We rent power to building sites and events, and I want our own silent diesel generator set in the yard: an enclosed machine that a driver drops off, plugs in and leaves. It has to give 50 kVA all day and 60 kVA for peaks, at 400/230 V and 50 Hz. Customers bring IEC 60309 five-pin plugs of 16, 32, 63 and 125 A, one of each. Some bring a bare site cable with an M63 gland instead. The two small sockets need 30 mA earth-leakage protection, and everything else needs some. A few sets will stand by for the mains, so they must start on a remote contact and be kept warm and charged from a 230 V supply.

Two sets must ride side by side on a 2.4 m lorry bed, so keep each under 1.15 m wide, 2.8 m long and 1.55 m high, running. Without fluids it may weigh 1,400 kg. Drivers lift it with a single crane hook, or from either side with forks 150 x 50 mm that can be set 500 to 1,000 mm apart. They tie it down with ordinary lashing straps. It lives outdoors in the rain and has to carry full load at 40 °C. I want five hours between fills at three-quarter load. Sound power may not pass 97 dB(A), which is the European limit for this size. Mechanics open the doors while it runs, so nobody should be able to reach anything that turns or burns.

We'll build about 400 a year. I'd like the works cost under €11,000, which is tight, so please don't spend it on tooling we can't pay back. What you buy, what you make and how is up to you.

---

**How much engine the load needs**

At the 60 kVA peak and power factor 0.8 the load is 48 kW. With an alternator efficiency of about 90% and 2 kW for the fan, the crankshaft must give 48 / 0.9 + 2 = 55 kW. I buy a complete 3.9 litre turbocharged four-cylinder diesel, good for 58 kW continuously and 64 kW for peaks at 1,500 rpm. That rates the set at 60 kVA prime and 66 kVA standby. An engine is not something to make at 400 a year.

**One line, with the air running along it**

Alternator, engine and radiator stand in a row, and the engine's fan pushes air from the alternator end out through the radiator. A partition at the radiator stops hot air coming back. The silencer lies beyond it, in the outgoing air. It could hang above the engine, but there it would heat the air before the radiator uses it.

The radiator sheds 45 kW and the alternator about 5. At 40 °C a 25 K rise takes 50 / (1.13 x 1.0 x 25) = 1.8 m³/s. The intakes are 378 square holes of 24 mm and a floor grid of 152 holes of 30 mm, together 0.35 m², so the air enters at about 5 m/s. Louvres would pass as much, but leave sound a straight way out. Instead each intake in the walls has a sheet-steel duct behind it that opens upward, and the canopy is lined with 25 mm foam.

**Lifting 1.5 tonnes on one hook**

Four corner eyes need long slings that press on the roof edges. I use one eye in the middle of a cross-beam, sunk between the two roof halves. Two posts and M12 bolts lead the pull down to the skid.

At the brief's limit, 1,400 kg plus about 100 kg of fluids, the hook carries 14.7 kN. The bolts are 932 mm apart, so the beam sees 14,700 x 932 / 4 = 3.4 kN m. A folded channel 150 x 100 x 6.35 mm has a section modulus of about 31,800 mm³, which gives 108 MPa. A jerk of twice the load makes 216 MPa of S235's 235, or 189 at the set's own 1,214 kg plus fluids.

The fork tubes run right through the skid, 844 mm apart, with 194 x 67 mm clear inside. The beam stands within 25 mm of the middle between them, so both ways of lifting want the same balance point.

**Fuel under the radiator**

The forks and a drip tray fill the middle of the skid, and the alternator end must stay open for air. The tank goes under the radiator as a shallow welded box, whose lid also ties the rails together. It holds 86 litres to the full level. The pickup stands 15 mm off the floor, to leave water behind, which costs 10 litres. Three-quarters of the set's full 53 kW is 40 kW, or 40 / 0.9 + 2 = 46 kW at the shaft. At 0.22 kg/kWh and 0.84 kg a litre that is 12 litres an hour, so 76 usable litres last a little over 6 hours.

**An alternator that hangs on the engine**

A two-bearing alternator needs a coupling, a second bearing and alignment. A single-bearing one bolts to the SAE 3 flywheel housing, and three 1.21 mm steel discs drive it from the SAE 11.5 flywheel. It keeps only the rear bearing, a sealed 6309.

A complete alternator can be bought. I make ours, because it is mostly laminations, copper and welded steel, and I expect the cost aim to need that margin. A bought machine with the same SAE faces stays the fallback.

Four poles at 1,500 rpm give 50 Hz. With 60 turns a phase, 0.021 Wb a pole and a winding factor of 0.83, the phase voltage is 4.44 x 50 x 60 x 0.021 x 0.83 = 232 V. The two-thirds pitch keeps the third harmonic out of the neutral. A small exciter and six rotating diodes feed the main field, so there are no brushes to wear.

**Plugs, bare cables and leakage**

The four sockets sit in a recess 100 mm deep, so their caps, when shut, stay inside the canopy. Its floor falls outward to shed rain.

A site cable led in through a door would hold the door open and let the noise out. It enters at the end instead, through a trunk under the floor, and only its stripped cores turn up to the load studs.

One 30 mA trip for the whole set would black out a site for one wet drill. The 16 and 32 A sockets each have their own 30 mA breaker. An adjustable relay, set to 300 mA and 0.3 s, watches the rest and opens the main breaker.

**What 400 a year allows**

Skid and canopy are laser-cut, folded and welded: S235 up to 9.5 mm, with 19 mm in the lifting eye, for most of what carries load, DC01 of 1.9 mm for the skin. Pressed panels would look softer, but need a die for every shape. Repeated pieces help: the same end panel serves both ends, and the same vented door serves two openings. Folding asks for inside radii of about one thickness and for gaps at the corners.

The alternator's adaptor and end bracket are sand cast in iron, with 2° of draft, because they carry ribs and turned spigots. Laminations are stamped. The terminal box is injection moulded in three pieces, with 1° of draft. At this volume its moulds are the hardest tooling to defend, and a folded box is the way back if costing goes against it.

Besides the engine I buy the radiator, exhaust bellows, breakers, sockets, controller, hinges, latches and rubber mounts.

**Order of assembly**

1. Weld and leak-test the tank, weld it into the skid and coat the whole. Fit mounts and batteries.
2. Build and test the alternator, bolt it to the engine, and lower the pair onto four mounts. They take about 145 kg each on average, the rear two at most about 210, and are rated for 250.
3. Fit radiator, fan and turbine guards, air cleaner, exhaust pipe, partition and switchgear boxes.
4. Bolt on posts, lined panels, silencer, lifting beam and roof. Hang the doors last.

**Check against the brief**

The changes required below are not yet in the model: it still has the open turbine guard and a bare tail pipe.

- Power, 50 kVA all day and 60 for peaks: the ratings are 60 and 66. The excitation is calculated only, so voltage and winding temperature are to be tested.
- Size, under 1,150 x 2,800 x 1,550 mm: met. 1,010 mm wide over the door locks and about 1,120 with the largest socket's cap open, 2,506 mm long, 1,386 mm high with the rain flap open.
- Mass, up to 1,400 kg: met, 1,214 kg without fluids.
- Forks of 150 x 50 mm, 500 to 1,000 apart: met, 194 x 67 mm clear at 844 mm centres.
- One hook: the beam holds by the sum above. The bending of the rail's 4.76 mm flange under the post bolts has to be worked out before release; that, and how level the set hangs, are to be tested.
- Lashing: a 50 mm strap passes the 28 x 70 mm slot in a gusset near each corner of the skid; what pull the gusset bears is to be worked out.
- Sockets and site cable: met, one of each size and a 63.3 mm gland hole.
- Earth leakage: met, 30 mA on the small sockets and 300 mA on the rest.
- Standby: met, with remote-start terminals, a 400 W coolant heater and a mains charger. A customer's own M63 gland leaves no room for their cables, so the entry has two M20 holes beside the large one, for the 230 V supply and the remote contact, plugged until a set stands by. The large hole sits 17 mm off the middle: the locknuts, 81 and 30 mm over the corners, then lie side by side in the trunk's 120 mm.
- Five hours: a little over 6 by calculation; consumption is to be tested.
- 97 dB(A): to be tested. The floor grid opens straight down without a lining, and the outlets have no ducts. These weak spots stay open: if the set is too loud, both need lined ducts that still pass the air.
- Rain and full load at 40 °C: to be tested, once the fan's curve is set against the resistance of ducts, radiator and outlets.
- Guards: met for the belt and the engine's fan, whose cage has 7.5 mm slots about 25 mm from the blades. Met for the alternator's fan, which turns 75 mm behind 8 mm slots: slots of 8.5 would open about 6% more to the air, but ISO 13857 then asks for 80 mm. The flanges between exhaust pipe and bellows, where the lagging stops 40 mm short to free the bolts, have a jacket of their own, in two halves under two steel bands. The silencer's jacket, 13 mm thick like this one, comes to 115 °C outside by calculation; whether a touch of this one or of the pipe's lagging burns is to be tested. Missed for heat at the turbine: its guard is open above and below, and the exhaust manifold runs out past both its ends. Before release, slotted sheet must enclose turbine and manifold above, below and at both ends. How it parts round the air, oil and exhaust pipes, and how it passes between the manifold and the charging alternator, 6 mm apart, has to be worked out; how hot guard and turbine then run is to be tested. Missed too at the tail pipe, which stands bare 36 mm above the roof: it needs a slotted guard. The roof's 11 mm slots let a fingertip reach the silencer's jacket 29 mm below; unless that touch proves harmless, they must narrow to 8.
- €11,000: not costed; a priced parts list must settle it, and the tooling's payback, before any mould or die is ordered. The bought engine, the sheet work without press dies, the repeated pieces and the home-made alternator serve it; the moulds and the lamination dies do not.

design.py (build123d, millimetres) builds the pieces and their assembly, and ends with product, the parts list, where each made piece names the folder of its shop programs. Its other words: bodies: what moves as one, the first standing still; joins: how the copies of a body hold; joints: a tree, each at 0 in the pose drawn; flexible: thin and springy; stops: copies that meet at the end of a range; loops: pins that close a linkage; couples: gears, screws, belts and cables; order: each copy with the way it comes from, and how far; show: about six seconds of the product at work; yearly: how many are made in a year; spec: the ratings, loads, sizes and flows of such a product; drives: what moves each axis; tools: tool points with their payload; harnesses: wires and cables with their ends, holds and runs, cut to length. Part 1 of 9:

FILE: design.py
"""Silent enclosed diesel generator set, 66 kVA, 400 V, 50 Hz.

y runs along the set from the alternator end to the radiator end; the service side is at -x, the control side at +x.
"""

from collections import defaultdict
from contextlib import contextmanager
from math import asin, atan, cos, degrees, radians, sin, sqrt, tan

from build123d import *
from build123d.topology import SkipClean


# ---- Stock thicknesses and holes
THIN, LIGHT, SKIN, TANK_T, FLOOR_T, END_T, PLATE, HEAVY, THICK, FOAM = 1.21, 1.52, 1.9, 2.66, 3.04, 3.42, 4.76, 6.35, 7.94, 25
LABEL_T, PAPER_T, PUNCH_ROOM, HEAVY_BEND = 0.46, 0.25, 15, 9
CLEAR = {3: 3.4, 4: 4.5, 5: 5.5, 6: 6.6, 8: 9, 10: 11, 12: 13.5}
CLINCH, STANDOFF_HOLE = {4: 5.4, 5: 6.4, 6: 8.7}, 7.1  # holes for self-clinching nuts
WELD_NUT = {6: (8, 11, 5), 8: (10.5, 14, 6.5), 12: (14.8, 19, 10)}  # DIN 929: hole, across flats, high

# ---- Main sizes
LENGTH, WIDTH, HEIGHT, BASE_H = 2400, 980, 1252, 300
END_Y, SIDE_X = LENGTH / 2, WIDTH / 2
AXIS_Z, SAE_Y = 376, -360  # crankshaft axis, and the face between engine and alternator

# ---- Skid
BAND_Z, WEB_X, RAIL_TOP = 205, 440, 60
INNER_X = WEB_X - PLATE
NOSE_OUT, NOSE_HEEL, NOSE_KNEE, NOSE_TOP, NOSE_START, NOSE_R = 53, 22, 66, 258, 60, 40
END_PLATE_Z = 130
SCUPPER, SCUPPER_X = (60, 10), (-360, 0, 360)
FORK_Y, FORK_Z, FORK_W, FORK_H, FORK_X = (-559, 285), 80, 203.2, 76.2, 448
GUSSET_Y, GUSSET_SLOT, GUSSET_EYE, GUSSET_EYE_D = 965, (28, 70), 72, 26
DRAG_HOLE, DRAG_EYE = (-1113, 64), (82.55, 74.55, 32)  # outside, bore, long
TANK_DRAIN, TANK_DRAIN_D, TRAY_DRAIN, PLUG_D, PLUG_L = (1063, 67), 58, (-25, 87), 20, 14
EARTH_BOSS, EARTH_BOLT = (196, 244), (240, 252)
FLOOR_Z = FORK_Z + FORK_H / 2
FLOOR_TOP, FLOOR_KNEE, FLOOR_RISE = FLOOR_Z + FLOOR_T, -1075, 10
FLOOR_GRID, GRID_HOLE = ([(-55, -915)], 19, 8, 35), 30  # middle, columns, rows, pitch
TRAY_Z = 68
MOUNT_X, MOUNT_Y, BEARER_Z, BEARER_W, MOUNT_H, MOUNT_STUD = 190, (-605, 272), 180, 150, 40, 20
FOOT_DROP = AXIS_Z - BEARER_Z - MOUNT_H
TANK_X, TANK_Y, TANK_Z, ULLAGE, PICKUP_LIFT = 425, (394, 1190), (54, 200), 11, 15
SENDER_AT, SENDER_D, SENDER_SOCKET, DRAIN_SOCKET, SPIGOT_D, SPIGOT_WALL, SPIGOT_H = (-350, 470), 48, (69.85, 16), (38.1, 9.5), 50.8, 2, 60
BREATHER_HOLE = (-400, 90)  # in the partition, above the filler
BATTERY_X, BATTERY_Y, BATTERY, POST_D, SHELF_Z = 322, (-221, 26), (175, 242, 190), (17.9, 19.5), 112
STRAP_W, STRAP_BOLT, STRAP_ROD, BATTERY_FUSES = 25, 93, 220, (1.5, 40, 18)
SERVICE_AT, SERVICE_D, ISOLATOR_STUDS, ISOLATOR_DEEP = (112, 205), 22, [(0, -17), (0, 17)], 40  # isolator and sump pump: depth from the wall, y

# ---- Canopy
HEAD_Z, EAVE_Z, PANEL_TOP, EAVE_BOLT_Z = 1150, 1190, 1186, 1170
CHAMFER = HEIGHT - EAVE_Z
JAMB, LIP, SILL_H, SOLE, SOLE_BOLT = 45, 20, 22, 55, 40
BAY, DOOR_GAP, DOOR_DEEP, DOOR_LIP, SEAL_SQUEEZE = 557, 3, 30, 18, 3
DOOR_Z = (BASE_H + 4, HEAD_Z - DOOR_GAP)
POST_Y, POST_W, POST_BOLT, POST_PLATE_T = -115, 154, (24, 48), 9.53
FRONT_HINGE_Y, REAR_HINGE_Y, CONTROL_HINGE_Y = POST_Y + POST_W / 2 + BAY, POST_Y - POST_W / 2 - BAY, -1070
VENT_PANEL, SHORT_PANEL, LONG_PANEL = END_Y + REAR_HINGE_Y, END_Y + CONTROL_HINGE_Y, END_Y - FRONT_HINGE_Y
SOCKET_PANEL = POST_Y - POST_W / 2 - CONTROL_HINGE_Y - BAY
SOCKET_Y = CONTROL_HINGE_Y + BAY + SOCKET_PANEL / 2
HEADER_BOLTS = (-250, 0, 250)
SOCKET_PANEL_BOLTS = (-131, 131)
WING, WING_DEEP, WING_LIP, WING_BOLT = 170, 32, 45, 120
END_HALF, END_SILL_Z, END_RAIL_DEEP, END_RAIL_BOLT = SIDE_X - WING, 402, 28, 17
END_RAIL_BOLT_Z, END_SOLE_X = ((332, 372), (1182, 1222)), (-180, 180)
END_SCREWS = [(x, z) for x in (-292, 292) for z in (452, 1102)]
PANEL_SPACER = (12.7, 6.7, WING_DEEP - 2 * SKIN)
VENT_PITCH, VENT_HOLE, WEEP_D = 30, 24, 7
SIDE_VENT, END_VENT, DOOR_VENT = (10, 6), (15, 5), (9, 6)  # columns, rows
SIDE_VENT_Y, SIDE_VENT_Z, END_VENT_Z, DOOR_VENT_AT = 210, (477, 865), (609, 782), (227, 526)
SIDE_DUCT = (310, [(0, -122), (168, 21), (168, 246)])  # width; depth from the wall and height from the vent's middle
DOOR_DUCT = (280, [(0, -112), (110, 50), (110, 200)])
END_DUCT = (470, [(0, -95), (165, -35), (165, 150), (228, 186), (228, 413)])
DUCT_TAB = 18
HINGE_Z, HINGE_AXIS, DOOR_SWING = (412, 1034), 6, 170
HINGE_FRAME_HOLES, HINGE_STRAP_HOLES = [(-19, -26), (-19, 26)], [(20, -12), (20, 12), (54, 0)]
LATCH_IN, LATCH_Z, CONTROL_LATCH_Z, LATCH_DISH, LATCH_PIVOT, LATCH_SWING, KEY_X = 82, 724, 700, (40, 47, 17), (28, -4), 30, -58
LATCH_HOLES = [(x, y) for x in (-41, 44) for y in (-54, 54)]
LATCH_FINGER, LATCH_BOLT, LATCH_TIP = (36, 8), (16, -43, -33), LATCH_IN - 26  # long, thick; wide, from, to
STRIKER_DEEP, STRIKER_REACH, STRIKER_W = JAMB + 3 + FLOOR_T, 35, 40
WINDOW, GLASS_LAP, GASKET_T = (118, 441, 844, 1076), 12, 1.5
BEAM_W, BEAM_H, BEAM_BEND = 150, HEIGHT - SKIN - HEAD_Z, 8
EYE_T, EYE_OPENING, EYE_Z = 19.05, (76, 46), 46
ROOF_GAP = BEAM_W / 2 - HEAVY
OUTLET_Y, OUTLET_GRID, OUTLET_PITCH, OUTLET_SLOT, ROOF_RIB = 945, (50, 6), (16, 72), (11, 64), 25
HATCH, HATCH_SCREW = 110, 68
FILLER_Y, FILLER_Z, FILLER_TILT, FILLER_SEAT, FILLER_REACH = 1002, 633, 34, (-28, -54), 125
FILLER_HOLES = [(-60, -115), (60, -115), (-60, 115), (60, 115), (-87, 0), (87, 0)]
SPIGOT_X = SIDE_X + FILLER_SEAT[1] - FILLER_REACH * cos(radians(FILLER_TILT))
STOP_Z, STOP_CUP, STOP_DEEP, STOP_SCREW, STOP_TRAVEL, RATING_Z = 988, 84, 36, 39, 5, 856
WELL_Z, WELL_W, WELL_H, WELL_DEEP, WELL_BOX_LIP = 752, 160, 624, 100, 22
WELL_FALL, WELL_RISE = 5, 10  # floor and ceiling fall outward, in degrees; the back wall is that much higher for it
WELL_SCREWS = [(y, z) for y in (-95, 95) for z in (-330, -110, 110, 330)]
WELL_BOX = (200, WELL_W / 2 + 3 * LIGHT, WELL_H / 2 + 30)  # deep, half wide, half high
WELL_LID_SCREWS, WELL_EARTH, WELL_DRAINS = [(y, z) for y in (-71, 71) for z in (-300, 0, 300)], (52, -144), [(14, -68), (14, 68)]
# IEC 60309 five-pole sockets: height, flange, screw square, mouth, cap ring; the plug's shroud outside, inside and length, pin circle, pin
SOCKETS = {16: (972, 75, 60, 42, 88, 56.1, 48.8, 37, 26.5, 5), 32: (842, 80, 64, 50, 100, 63.4, 55.6, 45, 30.3, 6),
           63: (700, 100, 80, 76, 110, 69.5, 61.5, 67, 36.5, 8), 125: (529, 120, 100, 82, 125, 81.5, 72.5, 71, 42.5, 10)}
CAP_SWING, RING_TURN, RING_PLAY, SOCKET_BACK, PLUG_KEY = 100, 60, 0.1, 32, {16: 4.9, 32: 6.5, 63: 6, 125: 6}

# ---- Control and output boxes; y from the boxes' middle, x from their back
BOX_X, BOX_Y, BOX_W, BOX_DEEP, BOX_Z = 290, -730, 560, 126, (FLOOR_TOP, 570, 1145)
FLOOR_BOLTS, BOX_BOLTS = ([(x, y) for x in (35, 100) for y in (-225, near)] for near in (50, 215))
UPRIGHT_X, UPRIGHT_BOLTS = (78, 122), [(92, z) for z in (380, 470, 630, 1000)]
CABLE_EXIT, APRON_TOP, OUTPUT_MOUTH, COVER_LAP = (25, 110, -195, 20), 316, (-238, 168, 351, 551), 18
TRUNK_AT, TRUNK_W, TRUNK_Y, TRUNK_DRAINS = (BOX_X + sum(CABLE_EXIT[:2]) / 2, 68), 126, (-1040, -695), (-1020, -815)
TRUNK_HALF, RAMP_SLOPE, EXIT_TRIM = FLOOR_Z - TRUNK_AT[1], 40, (5, 1.5)  # lap, thick
ENTRY_W, ENTRY_D, ENTRY_BOLTS, LOAD_GLAND_D = 136, 84, [(55, -40), (55, 40), (-20, -40), (-20, 40), (-55, 0)], 63
LOAD_GLAND_AT, SMALL_GLANDS, SMALL_GLAND_D, SMALL_ENTRY_D = (17, 0), [(-43, -25), (-43, 25)], 20, 32  # the small ones take a standby set's supply and remote contact
COVER_SCREWS = [(y + s * COVER_LAP / 2, z) for s, y in zip((-1, 1), OUTPUT_MOUTH) for z in (370, 532)]  # both sides lie within the door's opening
BOX_LIP, BOX_MOUTH, FASCIA = 24, (-250, 168), (-261, 178, 583, 1120)
FASCIA_AXIS, FASCIA_HINGE_Z, FASCIA_SWING = (BOX_DEEP + 6, 184), (630, 1070), 90
LOCK_Y, LOCK_Z, LOCK_D = -224, (917, 1014), 16
CONTROLLER_AT, CONTROLLER_CUTOUT, CONTROLLER_SCREWS = (-75, 965), (184, 137), [(y, z) for y in (-100, 100) for z in (-55, 55)]
STOP_KEY, MENU_KEY, SMALL_KEYS = (-78, -45), (-70, 27), [(-78, -14), (-6, -14)]
CONTROLLER_KEYS = [*[(u, STOP_KEY[1]) for u in (-49, -20, 9, 38, 76)], MENU_KEY, (70, MENU_KEY[1])]
DISPLAY = (-36, 36, 8, 44)
GLAND_AT, GLAND_D, GLAND_BORE, LOOM_AT = (-145, 741), 40, 35, (232, 809)
SLEEVE_D, SLEEVE_X, SLEEVE_Z, FEED_SLEEVE_Y = 60, 40, (527, 694, 768), 45
BUSH_D, METER_BUSH, STOP_BUSH, EARTH_BUSH = 20, (60, -190), (30, 1112), (30, 250)
CHARGER_AT, CHARGER_SCREW = (-165, 649), 52
BREAKER_AT, BREAKER_BASE, BREAKER_POLE, BREAKER_TERMINAL, BREAKER_TRAVEL = (-70, 683), 46, 35, 72, 16
BREAKER_SCREWS, BRACKET_SCREWS = [(y, z) for y in (-17.5, 17.5) for z in (-58, 58)], [(y, z) for y in (-28, 28) for z in (-86, 86)]
BRANCH_AT, BRANCH_PITCH, RAIL_X, RAIL_SCREW = (83, 818), 54, LIGHT + 70, 94
BRANCH_HALF, BRANCH_MOUTH, NEUTRAL_MOUTH, BRANCH_SCREW, COMB_X, COMB_FEED = 42, 20, 5, 34, 30, (20, 13)
BAR_X, BAR_PITCH, BAR_W, STUD_Z, CT_Z = LIGHT + 76, 70, 19, 448, 497
SOCKET_LUG_Z, LOAD_Z, LOAD_STUD = 418, 390, 30
TERMINAL_SHROUD, TERMINAL_SHROUD_SCREWS = (82.5, 110.5, 2), [(y, z) for z in (-74, 74) for y in (-17.5, 17.5)]  # from, to, wall
LEAKAGE_RAIL_AT, LEAKAGE_Z, TOROID_Y, TOROID, TOROID_SCREW = (-150, 1070), 922, 126, (50, 23, 18), 34  # outside, bore, thick
RELAY_BOARD_AT, BOARD, BOARD_R, BOARD_HOLES, BOARD_LIFT = (60, 1025), (140, 76, 1.6), 3, [(x, y) for x in (-64, 64) for y in (-32, 32)], 10
HEADER_PEGS = [(63.3, 12.6), (-63.3, -10.5)]  # Mini-Fit headers, 14 and 12 ways
NEUTRAL_AT, EARTH_AT, RETURN_BAR, RETURN_STUDS = (LIGHT + 25, 104), (LIGHT + 10, 156), (16, LOAD_Z - 12, 766), (595, 756)
RETURN_BOLTS = {"skid": 470, 125: 505, "link": 648, "star": 618, 63: 692, 32: 718, 16: 736}
FUSE_RAIL_AT, FUSE_RAIL_SCREW, TERMINAL_PITCH, TERMINAL_HALF, TERMINAL_MOUTH = (-195, 875), 42, 8, 30, 14
HEATER_RAIL_AT, HEATER_GLAND, HEATER_GLAND_D, HEATER_CABLE_D = (-198, 400), (45, 175), 16, 6.3
FASCIA_EARTH, TIE_MOUNT_H, MAINS_Z, METER_Z, SIGNAL_Z = (40, 885), 5, 290, 950, 1085
LOWER_FRAME_SCREWS, FRAME_SCREWS = ([(y, z) for y in (-266.5, 266.5) for z in heights] for heights in ((350, 540), (600, 1115)))

# ---- Engine; y from the flywheel housing's face, z from the crankshaft
SAE_BORE, SAE_OUTSIDE, SAE_CIRCLE = 409.6, 451, 428.6  # SAE 3 housing, twelve M10
DISC_D, DISC_CIRCLE, DISC_DEPTH = 352.4, 333.4, 39.6  # SAE 11.5 flywheel, eight M10
RING_GEAR_D, PICKUP_SEAT_R, PICKUP_THREAD, PICKUP_L, PICKUP_GAP = 390, 224, 49, 59, 0.75  # the speed pickup is locked half a turn back from a tooth
PICKUP_REACH = PICKUP_SEAT_R - RING_GEAR_D / 2 - PICKUP_GAP
BLOCK_Y, BLOCK_X, DECK_Z, HEAD_TOP, JOURNAL_D = (125, 675), 135, 325, 420, 83
CYLINDER_Y = [220 + 120 * k for k in range(4)]
FOOT_BOLTS = [(y, z) for y in (-22, 22) for z in (-30, 35)]
BELT_Y, BELT_W, BELT_T, FAN_RISE, CHARGE_AT = 745, 28, 4, 300, (215, 330)
CRANK_PULLEY, FAN_PULLEY, CHARGE_PULLEY = 170, 140, 65
TURBO_AT, TURBO_INLET_Y, EXHAUST_Y, EXHAUST_Z, EXHAUST_BOLT = (225, 300), 190, 465, 400, 42
TOP_HOSE_AT, LOW_HOSE_AT, HOSE_BORE = (-60, 695, 480), (200, 695, 70), 45
DUST_VALVE_AT, DUST_VALVE_D = (-138, 0), 50
CLEANER_AT, CLEANER_FOOT, CLEANER_BOLT, CLEANER_OUTLET, PAD_Y, PAD_Z, AIR_BORE = (12, 600), 104, 36, 160, 70, 230, 76
FAN_Y, FAN_D, FAN_BOLTS = 868, 480, 50
SIDE_PAD_X, SIDE_PAD_HOLES = 228, [(y, z) for y in (52, 88) for z in (-26, 26)]
STARTER_AT, STARTER_STUDS, SOLENOID_END = (188, 40), [(6, 68), (32, 68)], 165
LOOM_D, BRANCH_D, CLIP_REACH, CLAMP_STUD = 21, 9, 22, (14, 30)
OIL_SENDER_AT, HEAT_SENDER_AT, FILTER_HEAD, CHARGE_STUDS, CHARGE_BACK = (200, 25), (-80, 375), (232, 535, 230), [(25, 20), (25, -20)], 592
CRANK_TAB, FUEL_SOLENOID, FUEL_NIPPLES, NIPPLE_Z = (18, 84), (-246, 335, 235), [(-245, 540), (-240, 475)], 115
LIFTING_EYE_X, LINK_Z, LINK_BOLT, OIL_CAP_AT, COVER_H, COOLER_X = 25, 408, 80, (-34, 0), 66, 125
HOT_GUARD_X, HOT_GUARD, HOT_GUARD_LIP, HOT_GUARD_BOLTS = 310, (308, 532, 222, 550), 40, [(360, 300), (EXHAUST_Y, 364)]
DIPSTICK_AT, DIPSTICK_TUBE, BREATHER_AT, CHARGE_PIPE_AT, CHARGE_PIPE_D = (-125, 290, 40), 110, (150, 250), (245, 255), 58
HEATER_AT, HEATER_D, HEATER_LEAD = (614, 222), 22, (24, 0, 30)
START_RELAY_AT, BLOCK_EARTH, SUMP_DRAIN = (425, 20), (555, -25), (-130, 300, -236)
BELT_GUARD_Y, BELT_GUARD_DEEP, BELT_GUARD_BOLTS, TUNNEL = BELT_Y - 19, 40, [(-40, 115), (-40, 200), (70, 110), (92, 335)], (42, 43)  # half wide, long
BELT_GUARD = {-1: [(0, -103), (-43, -103), (-103, -43), (-103, 345), (-60, 388), (0, 388)], 1: [(0, -103), (62, -103), (288, 322), (288, 388), (0, 388)]}

# ---- Cooling and exhaust
FAN_Z = AXIS_Z + FAN_RISE
RADIATOR_Y, CORE_W, CORE_H, HEADER_H, RADIATOR_SIDE, RADIATOR_FOOT = (580, 660), 600, 580, 60, 36, 358
RADIATOR_MID = sum(RADIATOR_Y) / 2
RADIATOR_BOLTS = [(x, z) for x in (-318, 318) for z in (-220, 220)]
SHROUD_DEEP, GUARD_HALF, GUARD_DEEP, GUARD_BOLT = 75, 262, 45, (279, 170)
STAY_LIP, STAY_EDGE = 20, 15
PIPE_D, PIPE_WALL, PIPE_BEND, LAG_D, LAG_SHORT, FLANGE_W = 76.2, 2.6, 152, 100, 40, 108
BELLOWS_Y, BELLOWS_L, BELLOWS_CUFF, FOLD_PITCH = 340, 400, 50, 10
PIPE_Z = EXHAUST_Z + GASKET_T
SILENCER_Y, SILENCER_Z, SILENCER_X, SILENCER_D, SILENCER_BAFFLES = 996, 1095, (-190, 330), 230, (-10, 140)
INLET_L, JACKET_T, JACKET_BANDS = 185, 13, (-165, 70, 305)
TAIL_X, TAIL_TOP, FLAP_AXIS, FLAP_SWING = -100, 1288, (52, 6), 80
CROSSBAR_TOP, CROSSBAR_W, CROSSBAR_SCREW, CROSSBAR_SCREW_Z, SADDLE_X, SADDLE_BOLT = 940, 100, 29, 918, (-140, 280), (22, 28)
SADDLE_BUSH, BUSH_GRIP, SADDLE_SLIDE = (9, 18, 2), 3.2, 3  # shank, flange, thick; long; travel each way

# ---- Alternator frame; z from the SAE face toward the rear bearing, y up
ADAPTOR_L, ADAPTOR_FLANGE, ADAPTOR_BORE, BAFFLE_BORE, SAE_SPIGOT, SPIGOT_L, CAST_DRAFT = 114, 14, 378, 260, 5, 4, tan(radians(2))
SCREEN_SPAN, SCREEN_SCREW, SCREEN_SLOT = 179, 84, (45, 8, 3.75)
SCREEN_ROWS, SCREEN_COLUMNS = [11 * k - 44 for k in range(9)], [start + 12.5 * k for start, count in ((-43, 5), (34, 4)) for k in range(count)]
BARREL_BORE, BARREL_SEAT, BARREL_END, BAR_SECTION, BAR_CIRCLE, BAR_THREAD = 342, 343.5, 475, (15.875, 19.05), 326, 22
BARREL_R = BARREL_BORE / 2 + PLATE
BAR_TOP, BAR_Z = sqrt((BARREL_BORE / 2) ** 2 - (BAR_SECTION[1] / 2) ** 2), (ADAPTOR_L + SPIGOT_L, BARREL_END - SPIGOT_L)
FOOT_X, FOOT_W, FOOT_T, FOOT_BEND = 150, 72, 9.53, 12
FOOT_EARTH, COUPLING_SPACER = 108, (18, 10.5, 6.5)
LUG_Z, LUG_RISE, LUG_W, LUG_EYE = 128, 228, 50, 26
LEAD_WINDOW = (47, 414, 462)  # degrees wide, from, to
BAR_SEAT_PLAY = 1  # at each end of the core
BRACKET_RING, BRACKET_BORE, CUP_Z, CUP_FLOOR, CUP_WALL, BEARING_NOSE = 15, 306, (482, 554), 546, 7, 118
BRACKET_END, FIELD_LEAD_AT, GROMMET_D = 570, (103, 120), 12

# ---- Alternator cores, windings and shaft
CORE_Z, STATOR_D, STATOR_BORE, AIR_GAP, WINDING_HEAD, WEDGE_T, LINER_CUFF = (165, 405), 324, 222, 1, 45, 1.5, 5
STATOR_SLOTS = (36, 113, 135, 11, 15)  # count; inner and outer radius, and the width at each
STATOR_HEAD_R, SKEW = (117, 148), 360 / STATOR_SLOTS[0]  # the stack is skewed by one slot
SLOT_LEAN = degrees(atan(STATOR_BORE * tan(radians(SKEW / 2)) / (CORE_Z[1] - CORE_Z[0])))
POLE_W, POLE_ROOT, POLE_NECK, SHOE_W, POLE_FACE_R, COIL_R, WRAP_T, COIL_BUILD = 64, 42, 86, 122, 103, 4, 1, (8, 26)
POLE_FACE_AT = (STATOR_BORE / 2 - AIR_GAP - POLE_FACE_R, 0)  # off centre: the gap widens to 2.3 at the shoe's tips
POLE_WEDGE_T, POLE_WEDGE_PITCH, POLE_WEDGE_FOOT, POLE_WEDGE_TOE = 9.5, 60, 10, 4
POLE_Z = (CORE_Z[0] - FLOOR_T, CORE_Z[1] + FLOOR_T)
COIL_Z = (POLE_Z[0] - COIL_R - COIL_BUILD[1], POLE_Z[1] + COIL_R + COIL_BUILD[1])
DAMPER_D, DAMPER_R, DAMPER_ANGLES, SUPPORT_D, SUPPORT_Y, KEEPER_T = 7.938, POLE_FACE_R - 6.5, (-27, -9, 9, 27), 9.525, 7, 3
EXCITER_Z, EXCITER_D, EXCITER_BORE, EXCITER_GAP, EXCITER_BUILD, ARMATURE_HEAD = (485, 525), 250, 177, 0.5, 11, 12
ARMATURE_SLOTS, ARMATURE_HEAD_R = (18, 67, 85, 7, 13.5), (66, 86)
EXCITER_POLES = (12, 24, 93, 116)  # count, width, radius of the shoe's back and of the yoke
EXCITER_WRAP_R = (EXCITER_POLES[2], EXCITER_POLES[3] - 3)
MAGNET_R, MAGNET = EXCITER_BORE / 2 + 0.2, (3, 8)  # thick, wide
DISCS, HUB_CIRCLE, HUB_FLANGE, HUB_D, HUB_END = 3, 104, (132, 24), 84, 30
HUB_FACE = DISCS * THIN - DISC_DEPTH
ROTOR_FAN_D, FAN_DISC, FAN_END, FAN_BLADES = 304, 7, 75, 11
HUB_SEAT, CORE_SEAT, DIODE_SEAT, EXCITER_SEAT, SHRINK = 60, 70, 58, 55, 0.06
# DIN 6885 keys by their seats: wide, high, long, deep in the shaft, deep in the bore, middle
KEYS = {HUB_SEAT: (18, 11, 100, 7, 4.4, (HUB_FACE + FAN_END) / 2), CORE_SEAT: (20, 12, 200, 7.5, 4.9, sum(CORE_Z) / 2)}
BEARING_Z, BEARING, BEARING_FLOAT, CIRCLIP, SHAFT_TAIL = 530, (45, 100, 25), 2, (42.5, 1.75), 5
DIODE_Z, DIODE_HUB, CARRIER_D, CARRIER_SCREWS, FIN_R, FIN_SPAN, DIODE_R = 446.5, (88, 14), 188, 76, (63, 93), 120, 78
DIODE_ANGLES, FIN_SCREW_ANGLES, INSERT_D, FIELD_TAIL_AT = (70, 90, 110), (40, 140), 8, (72, -12)

# ---- Terminal box
HOOD_X, HOOD_TOP, HOOD_R, HOOD_EDGE, HOOD_FRONT, HOOD_SPLIT, HOOD_WALL, HOOD_GROOVE, LID_Y = 215, 258, 62, 18, 318, 380, 3, (12, 4.3), 178
HOOD_FLOOR, HOOD_HEEL, BELLY_R, BELLY_Z, BELLY_EDGE = -35, 5, BARREL_R + 5, BARREL_END - 10, 10
HOOD_DRAFT, HOOD_TAIL, HOOD_SEAM = tan(radians(1)), (26, 2), (6, 1.2)  # long, stepped in; wide, deep
COVER_SCREW, COVER_LUG_Z, LID_SCREWS, LID_PILLAR = (196, 32), 333, [(-50, 402), (-50, 460)], 55
HOOD_SCREWS, HOOD_BOSS, HOOD_SEAT = [(x, y) for x in (-40, 40) for y in (-18, 18)], 18, 2
TERMINAL_X, TERMINAL_Z, TERMINAL_BOARD, RISER_W, BRIDGE_X = (-54, -18, 18, 54), 431, (256, 82, 9.5), 16, 100  # N, U, V, W
TERMINAL_TOP = HOOD_TOP - HOOD_WALL - LID_PILLAR
POST_SIDE, POST_H, POST_BORE = 15.875, 14, 8.2  # copper terminal posts
BRIDGE_TOP, TERMINAL_SCREWS = TERMINAL_TOP - TERMINAL_BOARD[2], [(x, z) for x in (-117, 117) for _, z in LID_SCREWS]
REGULATOR, REGULATOR_AT, REGULATOR_HOLES = (140, 86, 1.6), (-112, 520), [(x, y) for x in (-64, 64) for y in (-37, 37)]
FUSE_PEG = (42.75, 3)
HOOD_GLAND, ELBOW_REACH, ELBOW_BEND, ELBOW_RISE = (135, 140), 40, 31, 52  # in the bowl's rear wall
HOOD_TAB, HOOD_RIB = 60, 3  # across the groove: on top, and on each side of the lid's seam


# ================================================================ Features
# A sketch across x has (y, z), across y (x, z), across z (x, y).

ADD, CUT = Mode.ADD, Mode.SUBTRACT
X, Y, Z = Vector(1, 0, 0), Vector(0, 1, 0), Vector(0, 0, 1)
ALONG = {"x": X, "y": Y, "z": Z}
ACROSS = {"x": Plane.YZ, "y": Plane.XZ, "z": Plane.XY}
BOTH = (-1, 1)


def point(axis, u, v, w):
    return Vector({"x": (w, u, v), "y": (u, w, v), "z": (u, v, w)}[axis])


def facing(origin, z_dir, x_dir=None):
    return Location(Plane(origin=origin, x_dir=x_dir, z_dir=z_dir))


def polar(r, angle):
    return r * cos(radians(angle)), r * sin(radians(angle))


def ring(d, count, start=0):
    return [polar(d / 2, start + 360 * k / count) for k in range(count)]


def square(half):
    return [(u * half, v * half) for u in BOTH for v in BOTH]


def shifted(spots, u, v):
    return [(a + u, b + v) for a, b in spots]


def outline(*corners):
    """A polygon; a corner's third number rounds it."""
    with BuildSketch(mode=Mode.PRIVATE) as s:
        Polygon(*[c[:2] for c in corners], align=None)
        for u, v, r in (c for c in corners if len(c) == 3 and c[2]):
            fillet(s.vertices().sort_by_distance((u, v, 0))[0], r)
    return s.sketch


def rect(u0, u1, v0, v1, r=0):
    return outline((u0, v0, r), (u1, v0, r), (u1, v1, r), (u0, v1, r))


def repeated(sketch, places):
    return Sketch([face.moved(place) for place in places for face in sketch.faces()])


def pads(w, h, r=0, at=((0, 0),)):
    with BuildSketch(mode=Mode.PRIVATE) as s:
        RectangleRounded(w, h, r) if r else Rectangle(w, h)
    return repeated(s.sketch, [Pos(*spot) for spot in at])


def discs(d, at=((0, 0),), bore=0):
    with BuildSketch(mode=Mode.PRIVATE) as s:
        Circle(d / 2)
        if bore:
            Circle(bore / 2, mode=CUT)
    return repeated(s.sketch, [Pos(*spot) for spot in at])


def sector(inner, outer, span):
    """A piece of a ring, about the sketch's second axis."""
    x, y = polar(2 * outer, 90 - span / 2)
    return discs(2 * outer, bore=2 * inner) & outline((0, 0), (x, y), (x, 2 * outer), (-x, 2 * outer), (-x, y))


def hexagon(flats, at=(0, 0)):
    return outline(*shifted(ring(flats / cos(radians(30)), 6), *at))


def around(sketch, count, start=0):
    return repeated(sketch, [Rot(0, 0, start + 360 * k / count) for k in range(count)])


def grid(middles, columns, rows, pitch=VENT_PITCH):
    """The places of a field of holes about each middle."""
    return [(u + (i - (columns - 1) / 2) * pitch, v + (k - (rows - 1) / 2) * pitch) for u, v in middles for i in range(columns) for k in range(rows)]


def folded(line, t):
    """The section of a folded sheet: line is one face, with the metal on its left (t < 0: right). Bends have an inside radius of one thickness, or a corner's third number."""
    spots = [Vector(*p[:2]) for p in line]
    ways = [(b - a).normalized() for a, b in zip(spots, spots[1:])]
    near, far = [], []
    for corner, p, a, b in zip(line, spots, ways[:1] + ways, ways + ways[-1:]):
        q = p + Z.cross(a + b) * (t / (1 + a.dot(b)))
        turn, r = a.cross(b).Z * t, corner[2] if len(corner) == 3 else abs(t)
        near.append((p.X, p.Y, 0 if abs(turn) < 1e-9 else r + abs(t) * (turn > 0)))
        far.append((q.X, q.Y, 0 if abs(turn) < 1e-9 else r + abs(t) * (turn < 0)))
    return outline(*near, *reversed(far))


def slab(axis, sketch, start, end, mode=ADD):
    """Extrudes the sketch along an axis, from start to end."""
    return extrude(Pos(ALONG[axis] * min(start, end)) * (ACROSS[axis] * sketch), abs(end - start), dir=ALONG[axis], mode=mode)


def cut(axis, sketch, start, end):
    slab(axis, sketch, start, end, CUT)


def drill(axis, d, spots, start, end):
    cut(axis, discs(d, spots), start, end)


def punch(axis, spots, start, end, hole=(VENT_HOLE, VENT_HOLE, 3)):
    """Many holes of one width, height and corner radius."""
    with SkipClean():
        extrude(Pos(ALONG[axis] * (start - 1)) * (ACROSS[axis] * pads(*hole, spots)), end - start + 2, dir=ALONG[axis], clean=False, mode=CUT)


def blend(axis, *sections, mode=ADD):
    """Lofts straight through (sketch, place along the axis) sections."""
    return loft([Pos(ALONG[axis] * at) * (ACROSS[axis] * s) for s, at in sections], ruled=True, mode=mode)


def turned(axis, profile, at=(0, 0), mode=ADD):
    """Revolves a profile of (radius, place along the axis)."""
    add(facing(point(axis, *at, 0), ALONG[axis]) * revolve(Plane.XZ * outline(*profile), Axis.Z, mode=Mode.PRIVATE), mode=mode)


def stepped(axis, start, *steps, at=(0, 0), mode=ADD):
    """A stepped round from start: each step is (diameter, where it ends)."""
    starts = [start] + [end for _, end in steps]
    turned(axis, [(0, start), *[(d / 2, h) for (d, end), begin in zip(steps, starts) for h in (begin, end)], (0, starts[-1])], at, mode)


def lump(x0, x1, y0, y1, z0, z1, r):
    """A block with all its edges rounded."""
    block = slab("z", rect(x0, x1, y0, y1), z0, z1, Mode.PRIVATE).solid()
    add(block.fillet(r, block.edges()))


def pipe(way, d, bend=0, bore=0, mode=ADD):
    with BuildLine(mode=Mode.PRIVATE) as path:
        FilletPolyline(*way, radius=bend) if bend else Line(*way)
    sweep(Plane(way[0], z_dir=Vector(way[1]) - Vector(way[0])) * discs(d, bore=bore), path.wire(), mode=mode)


def flange(a, b, back, up, depth, t, lip=0):
    """Folds the edge a-b of a sheet that lies toward back. A lip returns over the sheet, a negative one turns outward."""
    top = depth - t * (lip < 0)
    section = folded([(3 * t, 0), (0, 0), (0, top)] + [(lip, top)] * bool(lip), -t)
    run = Vector(b) - Vector(a)
    extrude(Plane(a, back, back.cross(up)) * section, run.length, dir=run.normalized())


def tray(axis, face, rim, u0, u1, v0, v1, t, lips=(0, 0)):
    """A sheet with its outside at face and four edges folded as far as rim; lips are for the u and the v edges."""
    way, depth, e = (1 if rim > face else -1), abs(rim - face), 2 * t
    up, short = ALONG[axis] * way, depth + PUNCH_ROOM if lips[1] else max(lips[0] + 1, e)
    slab(axis, rect(u0 + e, u1 - e, v0 + e, v1 - e), face, face + way * t)
    for u, back in ((u0, 1), (u1, -1)):
        flange(point(axis, u, v0 + e, face), point(axis, u, v1 - e, face), point(axis, back, 0, 0), up, depth, t, lips[0])
    for v, back in ((v0, 1), (v1, -1)):
        flange(point(axis, u0 + short, v, face), point(axis, u1 - short, v, face), point(axis, 0, back, 0), up, depth, t, lips[1])
        if short > e:
            flange(point(axis, u0 + e, v, face), point(axis, u1 - e, v, face), point(axis, 0, back, 0), up, depth - e, t)


# ================================================================ Skid and tank

def fork_section(grow=0):
    return pads(FORK_W + 2 * grow, FORK_H + 2 * grow, 2 * PLATE + grow)


def nose_line():
    """The outside of a skid nose; 0 is the canopy's end."""
    return [(-NOSE_START, 0), (-NOSE_HEEL, 0, 10), (NOSE_OUT, NOSE_KNEE, 10), (NOSE_OUT, NOSE_TOP, NOSE_R), (0, NOSE_TOP)]


def rail():
    """Top flange, flush band, recessed web and sole; the web runs on into both noses. x = 0 is the web's outside."""
    out, top_end, sole_end = SIDE_X - WEB_X, END_Y - END_T, END_Y - NOSE_START
    slab("y", folded([(-PLATE, BAND_Z - 30), (-PLATE, BAND_Z + PLATE), (out - PLATE, BAND_Z + PLATE), (out - PLATE, BASE_H - PLATE), (out - RAIL_TOP, BASE_H - PLATE)], -PLATE), -top_end, top_end)
    slab("y", folded([(-PLATE, 30), (-PLATE, 0), (out, 0)], PLATE), -sole_end, sole_end)
    slope = Vector(NOSE_OUT + NOSE_HEEL, NOSE_KNEE).get_angle(X)
    half = [(sole_end, 2 * PLATE, 0), (sole_end + PLATE, 2 * PLATE, 0), (sole_end + PLATE, PLATE, 0), (END_Y - NOSE_HEEL - PLATE * tan(radians(slope / 2)), PLATE, 10),
            (END_Y + NOSE_OUT - PLATE, NOSE_KNEE + PLATE * tan(radians(45 - slope / 2)), 10), (END_Y + NOSE_OUT - PLATE, BAND_Z - PLATE, 0)]
    slab("x", outline(*half, *[(-y, z, r) for y, z, r in reversed(half)]), -PLATE, 0)
    for y in FORK_Y:
        cut("x", Pos(y, FORK_Z) * fork_section(0.2), -PLATE, 0)
    drill("x", DRAG_EYE[1], [DRAG_HOLE], -PLATE, 0)
    drill("x", TANK_DRAIN_D, [TANK_DRAIN], -PLATE, 0)
    drill("z", CLEAR[12], [(out - POST_BOLT[0], POST_Y + s * POST_BOLT[1]) for s in BOTH], BASE_H - PLATE, BASE_H)


def sole_bolts(length):
    """Where a corner panel's side is bolted down, from the corner."""
    return (75,) if length < 200 else (75, length - 50)


def rail_bolts(side):
    rear = [y - END_Y for y in sole_bolts(SHORT_PANEL if side > 0 else VENT_PANEL)]
    middle, front = [SOCKET_Y + y for y in SOCKET_PANEL_BOLTS if side > 0], [END_Y - y for y in sole_bolts(LONG_PANEL)]
    return [(SIDE_X - WEB_X - SOLE_BOLT, y) for y in rear + middle + front]


def make_control_side_rail():
    with BuildPart() as p:
        rail()
        drill("z", WELD_NUT[8][0], rail_bolts(1), BASE_H - PLATE, BASE_H)
        drill("x", PLUG_D + 0.5, [TRAY_DRAIN], -PLATE, 0)
    return p.part


def make_service_side_rail():
    with BuildPart() as p:
        rail()
        drill("z", WELD_NUT[8][0], rail_bolts(-1), BASE_H - PLATE, BASE_H)
        mirror(about=Plane.YZ, mode=Mode.REPLACE)
    return p.part


def make_skid_nose():
    half = (SIDE_X - INNER_X) / 2
    with BuildPart() as p:
        slab("x", folded(nose_line(), PLATE), -half, half)
    return p.part


def make_gusset():
    """Stiffens the rail's recess; its slot takes a lashing hook."""
    out, snipe = SIDE_X - WEB_X - 2, 22
    with BuildPart() as p:
        slab("y", outline((0, PLATE + snipe), (snipe, PLATE), (out, PLATE), (out, BAND_Z), (snipe, BAND_Z), (0, BAND_Z - snipe)), -THICK / 2, THICK / 2)
        with BuildSketch(Plane.XZ):
            with Locations((out / 2, (BAND_Z + PLATE) / 2)):
                SlotOverall(GUSSET_SLOT[1], GUSSET_SLOT[0], rotation=90)
                with GridLocations(0, 2 * GUSSET_EYE, 1, 2):
                    Circle(GUSSET_EYE_D / 2)
        extrude(amount=THICK, both=True, mode=CUT)
    return p.part


def make_drag_eye():
    """Spreads a tow hook's pull into the rail's web."""
    return tube(*DRAG_EYE)


def make_fork_tube():
    with BuildPart() as p:
        slab("x", fork_section(), -FORK_X, FORK_X)
        cut("x", fork_section(-PLATE), -FORK_X, FORK_X)
    return p.part


def end_plate_bolts():
    return [(x, SOLE_BOLT) for x in (*END_SOLE_X, WING_BOLT - SIDE_X, SIDE_X - WING_BOLT)]


def end_plate():
    inner, top = SIDE_X - RAIL_TOP - 1, BASE_H - 2 * END_T
    half = [(INNER_X, END_PLATE_Z), (INNER_X, BAND_Z), (SIDE_X, BAND_Z), (SIDE_X, BASE_H), (inner + END_T, BASE_H), (inner + END_T, top - END_T), (inner, top - END_T), (inner, top)]
    slab("y", outline(*half, *[(-x, z) for x, z in reversed(half)]), 0, END_T)
    flange((-inner, 0, BASE_H), (inner, 0, BASE_H), -Z, Y, RAIL_TOP, END_T)
    drill("z", WELD_NUT[8][0], end_plate_bolts(), top, BASE_H)


def make_rear_end_plate():
    with BuildPart() as p:
        end_plate()
        drill("y", CLEAR[10], [EARTH_BOSS], 0, END_T)
        drill("y", WELD_NUT[8][0], [EARTH_BOLT], 0, END_T)
    return p.part


def make_front_end_plate():
    with BuildPart() as p:
        end_plate()
        cut("y", pads(*SCUPPER, 3, [(x, TANK_Z[1] + SCUPPER[1] / 2) for x in SCUPPER_X]), 0, END_T)  # rain from the roof's outlet runs off the tank here
    return p.part


def make_earth_boss():
    """Brazed into the end plate. Its M10 stud joins the set's earth leads to the skid; the bolt beside it takes the lead of the site's earth rod."""
    with BuildPart() as p:
        turned("z", [(0, -24), (5, -24), (5, 0), (17, 0), (17, 4), (15, 6), (0, 6)])
    return p.part


def make_floor():
    start = END_T - END_Y + FLOOR_T * sin(radians(FLOOR_RISE))
    with BuildPart() as p:
        line = [(start, FLOOR_TOP + (FLOOR_KNEE - start) * tan(radians(FLOOR_RISE))), (FLOOR_KNEE, FLOOR_TOP), (BOX_Y + BOX_W / 2 + 2 * HEAVY, FLOOR_TOP)]
        slab("x", folded(line, -FLOOR_T), -INNER_X, INNER_X)
        cut("z", Pos(BOX_X, BOX_Y) * rect(*CABLE_EXIT, 15), FLOOR_Z, FLOOR_TOP)
        drill("z", WELD_NUT[6][0], shifted(FLOOR_BOLTS, BOX_X, BOX_Y), FLOOR_Z, FLOOR_TOP)
        punch("z", grid(*FLOOR_GRID), FLOOR_Z, FLOOR_TOP, (GRID_HOLE, GRID_HOLE, 4))
    return p.part


def make_cable_trunk():
    """Under the floor: the site's cable comes in level from the open rear end, and only its stripped cores turn up into the output box."""
    half = TRUNK_W / 2
    with BuildPart() as p:
        slab("y", folded([(-half, TRUNK_HALF), (-half, -TRUNK_HALF), (half, -TRUNK_HALF), (half, TRUNK_HALF)], FLOOR_T), *TRUNK_Y)
        drill("z", WEEP_D, [(0, y) for y in TRUNK_DRAINS], -TRUNK_HALF, FLOOR_T - TRUNK_HALF)
    return p.part


def ramp_length():
    return (2 * TRUNK_HALF - FLOOR_T - FLOOR_T * cos(radians(RAMP_SLOPE))) / sin(radians(RAMP_SLOPE))


def make_trunk_ramp():
    """Shuts the trunk, and leads the cores up as they are pushed in; y = 0 is its upper edge."""
    half, foot, round_to = TRUNK_W / 2 - FLOOR_T, -ramp_length(), 5
    with BuildPart() as p:
        slab("z", outline((-half, foot, round_to), (half, foot, round_to), (half, 0), (-half, 0)), -FLOOR_T, 0)
    return p.part


def entry_plate(t, opening, small_opening, bolt_hole, inset=2):
    with BuildPart() as p:
        slab("z", pads(ENTRY_W - 2 * inset, 2 * (TRUNK_HALF - inset), 3 * inset), 0, t)
        drill("z", opening, [LOAD_GLAND_AT], 0, t)
        drill("z", small_opening, SMALL_GLANDS, 0, t)
        drill("z", bolt_hole, ENTRY_BOLTS, 0, t)
    return p.part


def make_entry_frame():
    """Its openings pass the glands' locknuts."""
    return entry_plate(HEAVY, ENTRY_D, SMALL_ENTRY_D, 6, 0)


def make_entry_gasket():
    return entry_plate(GASKET_T, ENTRY_D, SMALL_ENTRY_D, CLEAR[6])


def make_gland_plate():
    """Comes off from outside, so that the gland is made off on the cable in the open."""
    return entry_plate(FLOOR_T, LOAD_GLAND_D + 0.3, SMALL_GLAND_D + 0.3, CLEAR[6])  # gland hole M63 and two M20


def make_blanking_plug():
    with BuildPart() as p:
        stepped("z", -15, (LOAD_GLAND_D, 0), (LOAD_GLAND_D + 9, 5))
        drill("z", LOAD_GLAND_D - 8, [(0, 0)], -15, 0)
        cut("z", pads(30, 3), 3, 5)
    return p.part


def make_blanking_plug_nut():
    return thin_nut(LOAD_GLAND_D, 70, 7)


def make_small_blanking_plug():
    with BuildPart() as p:
        stepped("z", -12, (SMALL_GLAND_D, 0), (SMALL_GLAND_D + 6, 4))
        cut("z", pads(12, 2), 2, 4)
    return p.part


def make_small_blanking_plug_nut():
    return thin_nut(SMALL_GLAND_D, 26, 6)


def make_exit_trim():
    """Covers the edges of floor and output box, where the cores come up."""
    (x0, x1, y0, y1), (lap, t), top = CABLE_EXIT, EXIT_TRIM, FLOOR_TOP + LIGHT
    with BuildPart() as p:
        slab("z", rect(*CABLE_EXIT, 15), FLOOR_Z, top)
        for z in (FLOOR_Z - t, top):
            slab("z", rect(x0 - lap, x1 + lap, y0 - lap, y1 + lap, 15 + lap), z, z + t)
        cut("z", rect(x0 + t, x1 - t, y0 + t, y1 - t, 15 - t), FLOOR_Z - t, top + t)
    return p.part


def make_drip_tray():
    with BuildPart() as p:
        slab("z", pads(2 * INNER_X, FORK_Y[1] - FORK_Y[0] - FORK_W), 0, FLOOR_T)
    return p.part


def channel(width, height, t, bend=0):
    """A channel that opens downward, its back at 0."""
    return folded([(-width / 2, -height), (-width / 2, 0, bend or t), (width / 2, 0, bend or t), (width / 2, -height)], -t)


def mount_studs():
    return [(s * MOUNT_X, 0) for s in BOTH]


def radiator_foot_bolts():
    return [(s * RADIATOR_FOOT, k * 22) for s in BOTH for k in BOTH]


def strap_bolts():
    return [(s * STRAP_BOLT, y - sum(BATTERY_Y) / 2) for s in BOTH for y in BATTERY_Y]


def bearer(stands_on):
    with BuildPart() as p:
        slab("x", channel(BEARER_W, BEARER_Z - stands_on, HEAVY, HEAVY_BEND), -MOUNT_X - 42, MOUNT_X + 42)
        drill("z", WELD_NUT[12][0], mount_studs(), -HEAVY, 0)
    return p.part


def make_alternator_bearer():
    return bearer(FLOOR_TOP)


def make_engine_bearer():
    return bearer(FLOOR_Z)


def make_radiator_bearer():
    half = SIDE_X - RAIL_TOP - 2
    with BuildPart() as p:
        slab("x", channel(130, BASE_H - TANK_Z[1], END_T), -half, half)
        drill("z", WELD_NUT[8][0], radiator_foot_bolts(), -END_T, 0)
    return p.part


def make_battery_shelf():
    middle = sum(BATTERY_Y) / 2
    half = BATTERY_Y[1] - middle + BATTERY[1] / 2 + 10
    with BuildPart() as p:
        slab("y", channel(2 * STRAP_BOLT + 38, SHELF_Z - TRAY_Z - FLOOR_T, END_T), -half, half)
        drill("z", WELD_NUT[8][0], strap_bolts(), -END_T, 0)
        cut("z", pads(40, 50, 4, [(STRAP_BOLT + 17, TRAY_DRAIN[0] - middle)]), -SHELF_Z, 0)  # room for the tray's drain
    return p.part


def make_battery_stop():
    with BuildPart() as p:
        slab("y", rect(-70, 70, 0, 20), -END_T / 2, END_T / 2)
    return p.part


def tank_size():
    """Half the tank's length, and its height under the lid."""
    return (TANK_Y[1] - TANK_Y[0]) / 2, TANK_Z[1] - TANK_Z[0] - TANK_T


def make_tank_trough():
    half, high = tank_size()
    with BuildPart() as p:
        slab("x", folded([(-half, high), (-half, 0), (half, 0), (half, high)], TANK_T), -TANK_X - 5, TANK_X + 5)
        cut("z", pads(20, DRAIN_SOCKET[0] + 16, 2, [(s * (TANK_X + 10), TANK_DRAIN[0] - sum(TANK_Y) / 2) for s in BOTH]), 0, TANK_T)  # the drain sockets lap the floor's edge
    return p.part


def tank_wall():
    half, high = tank_size()
    slab("x", outline((TANK_T - half, TANK_T, TANK_T), (half - TANK_T, TANK_T, TANK_T), (half - TANK_T, high), (TANK_T - half, high)), -TANK_T / 2, TANK_T / 2)


def make_tank_side():
    with BuildPart() as p:
        tank_wall()
        drill("x", PLUG_D + 6, [(TANK_DRAIN[0] - sum(TANK_Y) / 2, TANK_DRAIN[1] - TANK_Z[0])], -TANK_T, TANK_T)  # open down to the floor, so that water drains
    return p.part

def make_tank_baffle():
    with BuildPart() as p:
        tank_wall()
        drill("x", 60, [(y, z) for y in (-260, 0, 260) for z in (TANK_T, tank_size()[1])], -TANK_T, TANK_T)
    return p.part


def make_tank_lid():
    middle = sum(TANK_Y) / 2
    with BuildPart() as p:
        slab("z", rect(-INNER_X, INNER_X, TANK_Y[0] - 6 - middle, END_Y - END_T - middle), -TANK_T, 0)
        drill("z", SPIGOT_D + 0.2, [(SPIGOT_X, FILLER_Y - middle)], -TANK_T, 0)
        drill("z", SENDER_D + 2, shifted([SENDER_AT], 0, -middle), -TANK_T, 0)
    return p.part


def tube(d, bore, length):
    with BuildPart() as p:
        slab("z", discs(d, bore=bore), 0, length)
    return p.part


def make_tank_spigot():
    """Dips through the lid to the full level."""
    return tube(SPIGOT_D, SPIGOT_D - 2 * SPIGOT_WALL, ULLAGE + TANK_T + SPIGOT_H)


def make_drain_socket():
    return tube(DRAIN_SOCKET[0], PLUG_D, DRAIN_SOCKET[1])


def make_sender_socket():
    return tube(SENDER_SOCKET[0], SENDER_D, SENDER_SOCKET[1])


def make_drain_plug():
    with BuildPart() as p:
        stepped("z", -PLUG_L, (PLUG_D, 0), (27, 3))
        slab("z", hexagon(19), 3, 11)
    return p.part


def make_drain_nut():
    return thin_nut(PLUG_D, 30, 10)


def make_fuel_sender():
    """Level tube, pickup, short return and vent. The vent's float shuts at the full level; a bleed above it lets the air space breathe."""
    lid, floor = -SENDER_SOCKET[1] - TANK_T, TANK_Z[0] + TANK_T - TANK_Z[1] - SENDER_SOCKET[1]
    with BuildPart() as p:
        stepped("z", floor + 8, (22, -14), (SENDER_D, 0), (64, 4))
        slab("z", hexagon(55), 4, 16)
        slab("z", discs(10, [(17, 0)]), floor + PICKUP_LIFT, 40)
        slab("z", discs(10, [(-17, 0)]), (lid + floor) / 2, 40)
        slab("z", discs(10, [(0, 17)]), lid - ULLAGE, 40)
        slab("z", discs(14, [(0, -16)]), 16, 30)
    return p.part


def make_tank_breather():
    """A filter cap outside the engine bay; its nipple passes the partition."""
    with BuildPart() as p:
        stepped("z", -28, (10, -10), (LOCK_D, 0), (16, 8), (36, 30))
        slab("z", hexagon(22), 0, 8)
    return p.part


def make_rubber_mount():
    with BuildPart() as p:
        turned("z", [(0, -MOUNT_STUD), (6, -MOUNT_STUD), (6, 0), (34, 0), (34, 8), (28, MOUNT_H / 2, 12), (34, MOUNT_H - 8), (34, MOUNT_H), (0, MOUNT_H)])
        drill("z", 12, [(0, 0)], MOUNT_H - 20, MOUNT_H)
    return p.part


# ================================================================ Canopy
# Wall pieces stand upright: x is the depth from the outer face, z the height above the floor.

def eave_bolts(length):
    """Where the roof is bolted to a corner panel, from the corner."""
    return (18, length - 27) if length < 200 else (18, length / 2 - 4, length - 27)


def jamb(y, back):
    """A door's edge: a deep fold, and the lip that carries the seal."""
    flange((0, y, BASE_H + 2 * SKIN), (0, y, HEAD_Z), back, X, JAMB - 2 * SKIN, SKIN)
    flange((0, y, BASE_H + SILL_H + 0.5), (0, y, HEAD_Z - LIP - 0.5), back, X, JAMB, SKIN, -LIP)


def corner_panel(length):
    """A side wall along y that turns the corner into the end wall's post."""
    e, foot, crown = 2 * SKIN, BASE_H + 2 * SKIN, HEIGHT - SKIN - 0.3
    slab("z", folded([(0, length - e), (0, 0), (WING - e, 0)], SKIN), foot, PANEL_TOP)
    slab("y", outline((e, PANEL_TOP), (WING - e, PANEL_TOP), (WING - e, crown), (CHAMFER - 1, crown), (e, crown - CHAMFER + 1 + e)), 0, SKIN)
    jamb(length, -Y)
    flange((WING, 0, foot), (WING, 0, crown), -X, Y, WING_DEEP - e, SKIN)
    flange((WING, 0, END_SILL_Z + 2), (WING, 0, HEAD_Z), -X, Y, WING_DEEP, SKIN, -WING_LIP)
    flange((0, e, BASE_H), (0, length - e, BASE_H), Z, X, SOLE, SKIN)
    flange((e, 0, BASE_H), (WING - e, 0, BASE_H), Z, Y, SOLE, SKIN)
    cut("z", outline((e, e), (e + 1.5, e), (SOLE + 1.5, SOLE), (SOLE, SOLE + 1.5), (e, e + 1.5)), BASE_H, BASE_H + SKIN)  # the soles meet in a mitre
    drill("z", CLEAR[8], [(WING_BOLT, SOLE_BOLT), *[(SOLE_BOLT, y) for y in sole_bolts(length)]], BASE_H, foot)
    drill("x", CLINCH[6], [(y, EAVE_BOLT_Z) for y in eave_bolts(length)], 0, SKIN)
    drill("x", CLINCH[5], [s for z in HINGE_Z for s in shifted(HINGE_FRAME_HOLES, length, z)], 0, SKIN)
    drill("x", CLINCH[6], [(END_RAIL_BOLT, z) for pair in END_RAIL_BOLT_Z for z in pair], WING - SKIN, WING)
    drill("y", CLINCH[6], [(SIDE_X + x, z) for x, z in END_SCREWS if x < 0], WING_DEEP - SKIN, WING_DEEP)


def make_vent_panel():
    with BuildPart() as p:
        corner_panel(VENT_PANEL)
        drill("x", WEEP_D, [(72, SIDE_VENT_Z[1] - 113)], 0, SKIN)  # drains the upper duct
        punch("x", grid([(SIDE_VENT_Y, z) for z in SIDE_VENT_Z], *SIDE_VENT), 0, SKIN)
    return p.part


def make_short_panel():
    with BuildPart() as p:
        corner_panel(SHORT_PANEL)
        drill("x", WEEP_D, [(24, HINGE_Z[0])], 0, SKIN)
        mirror(about=Plane.XZ, mode=Mode.REPLACE)
    return p.part


def long_panel():
    corner_panel(LONG_PANEL)
    drill("x", CLEAR[6], [(END_Y - SILENCER_Y + s * CROSSBAR_SCREW, CROSSBAR_SCREW_Z) for s in BOTH], 0, SKIN)


def make_plain_panel():
    with BuildPart() as p:
        long_panel()
        mirror(about=Plane.XZ, mode=Mode.REPLACE)
    return p.part


def make_filler_panel():
    with BuildPart() as p:
        long_panel()
        cut("x", pads(158, 214, 8, [(END_Y - FILLER_Y, FILLER_Z)]), 0, SKIN)
        drill("x", CLINCH[5], shifted(FILLER_HOLES, END_Y - FILLER_Y, FILLER_Z), 0, SKIN)
        drill("x", WEEP_D, [(376, 425)], 0, SKIN)
    return p.part
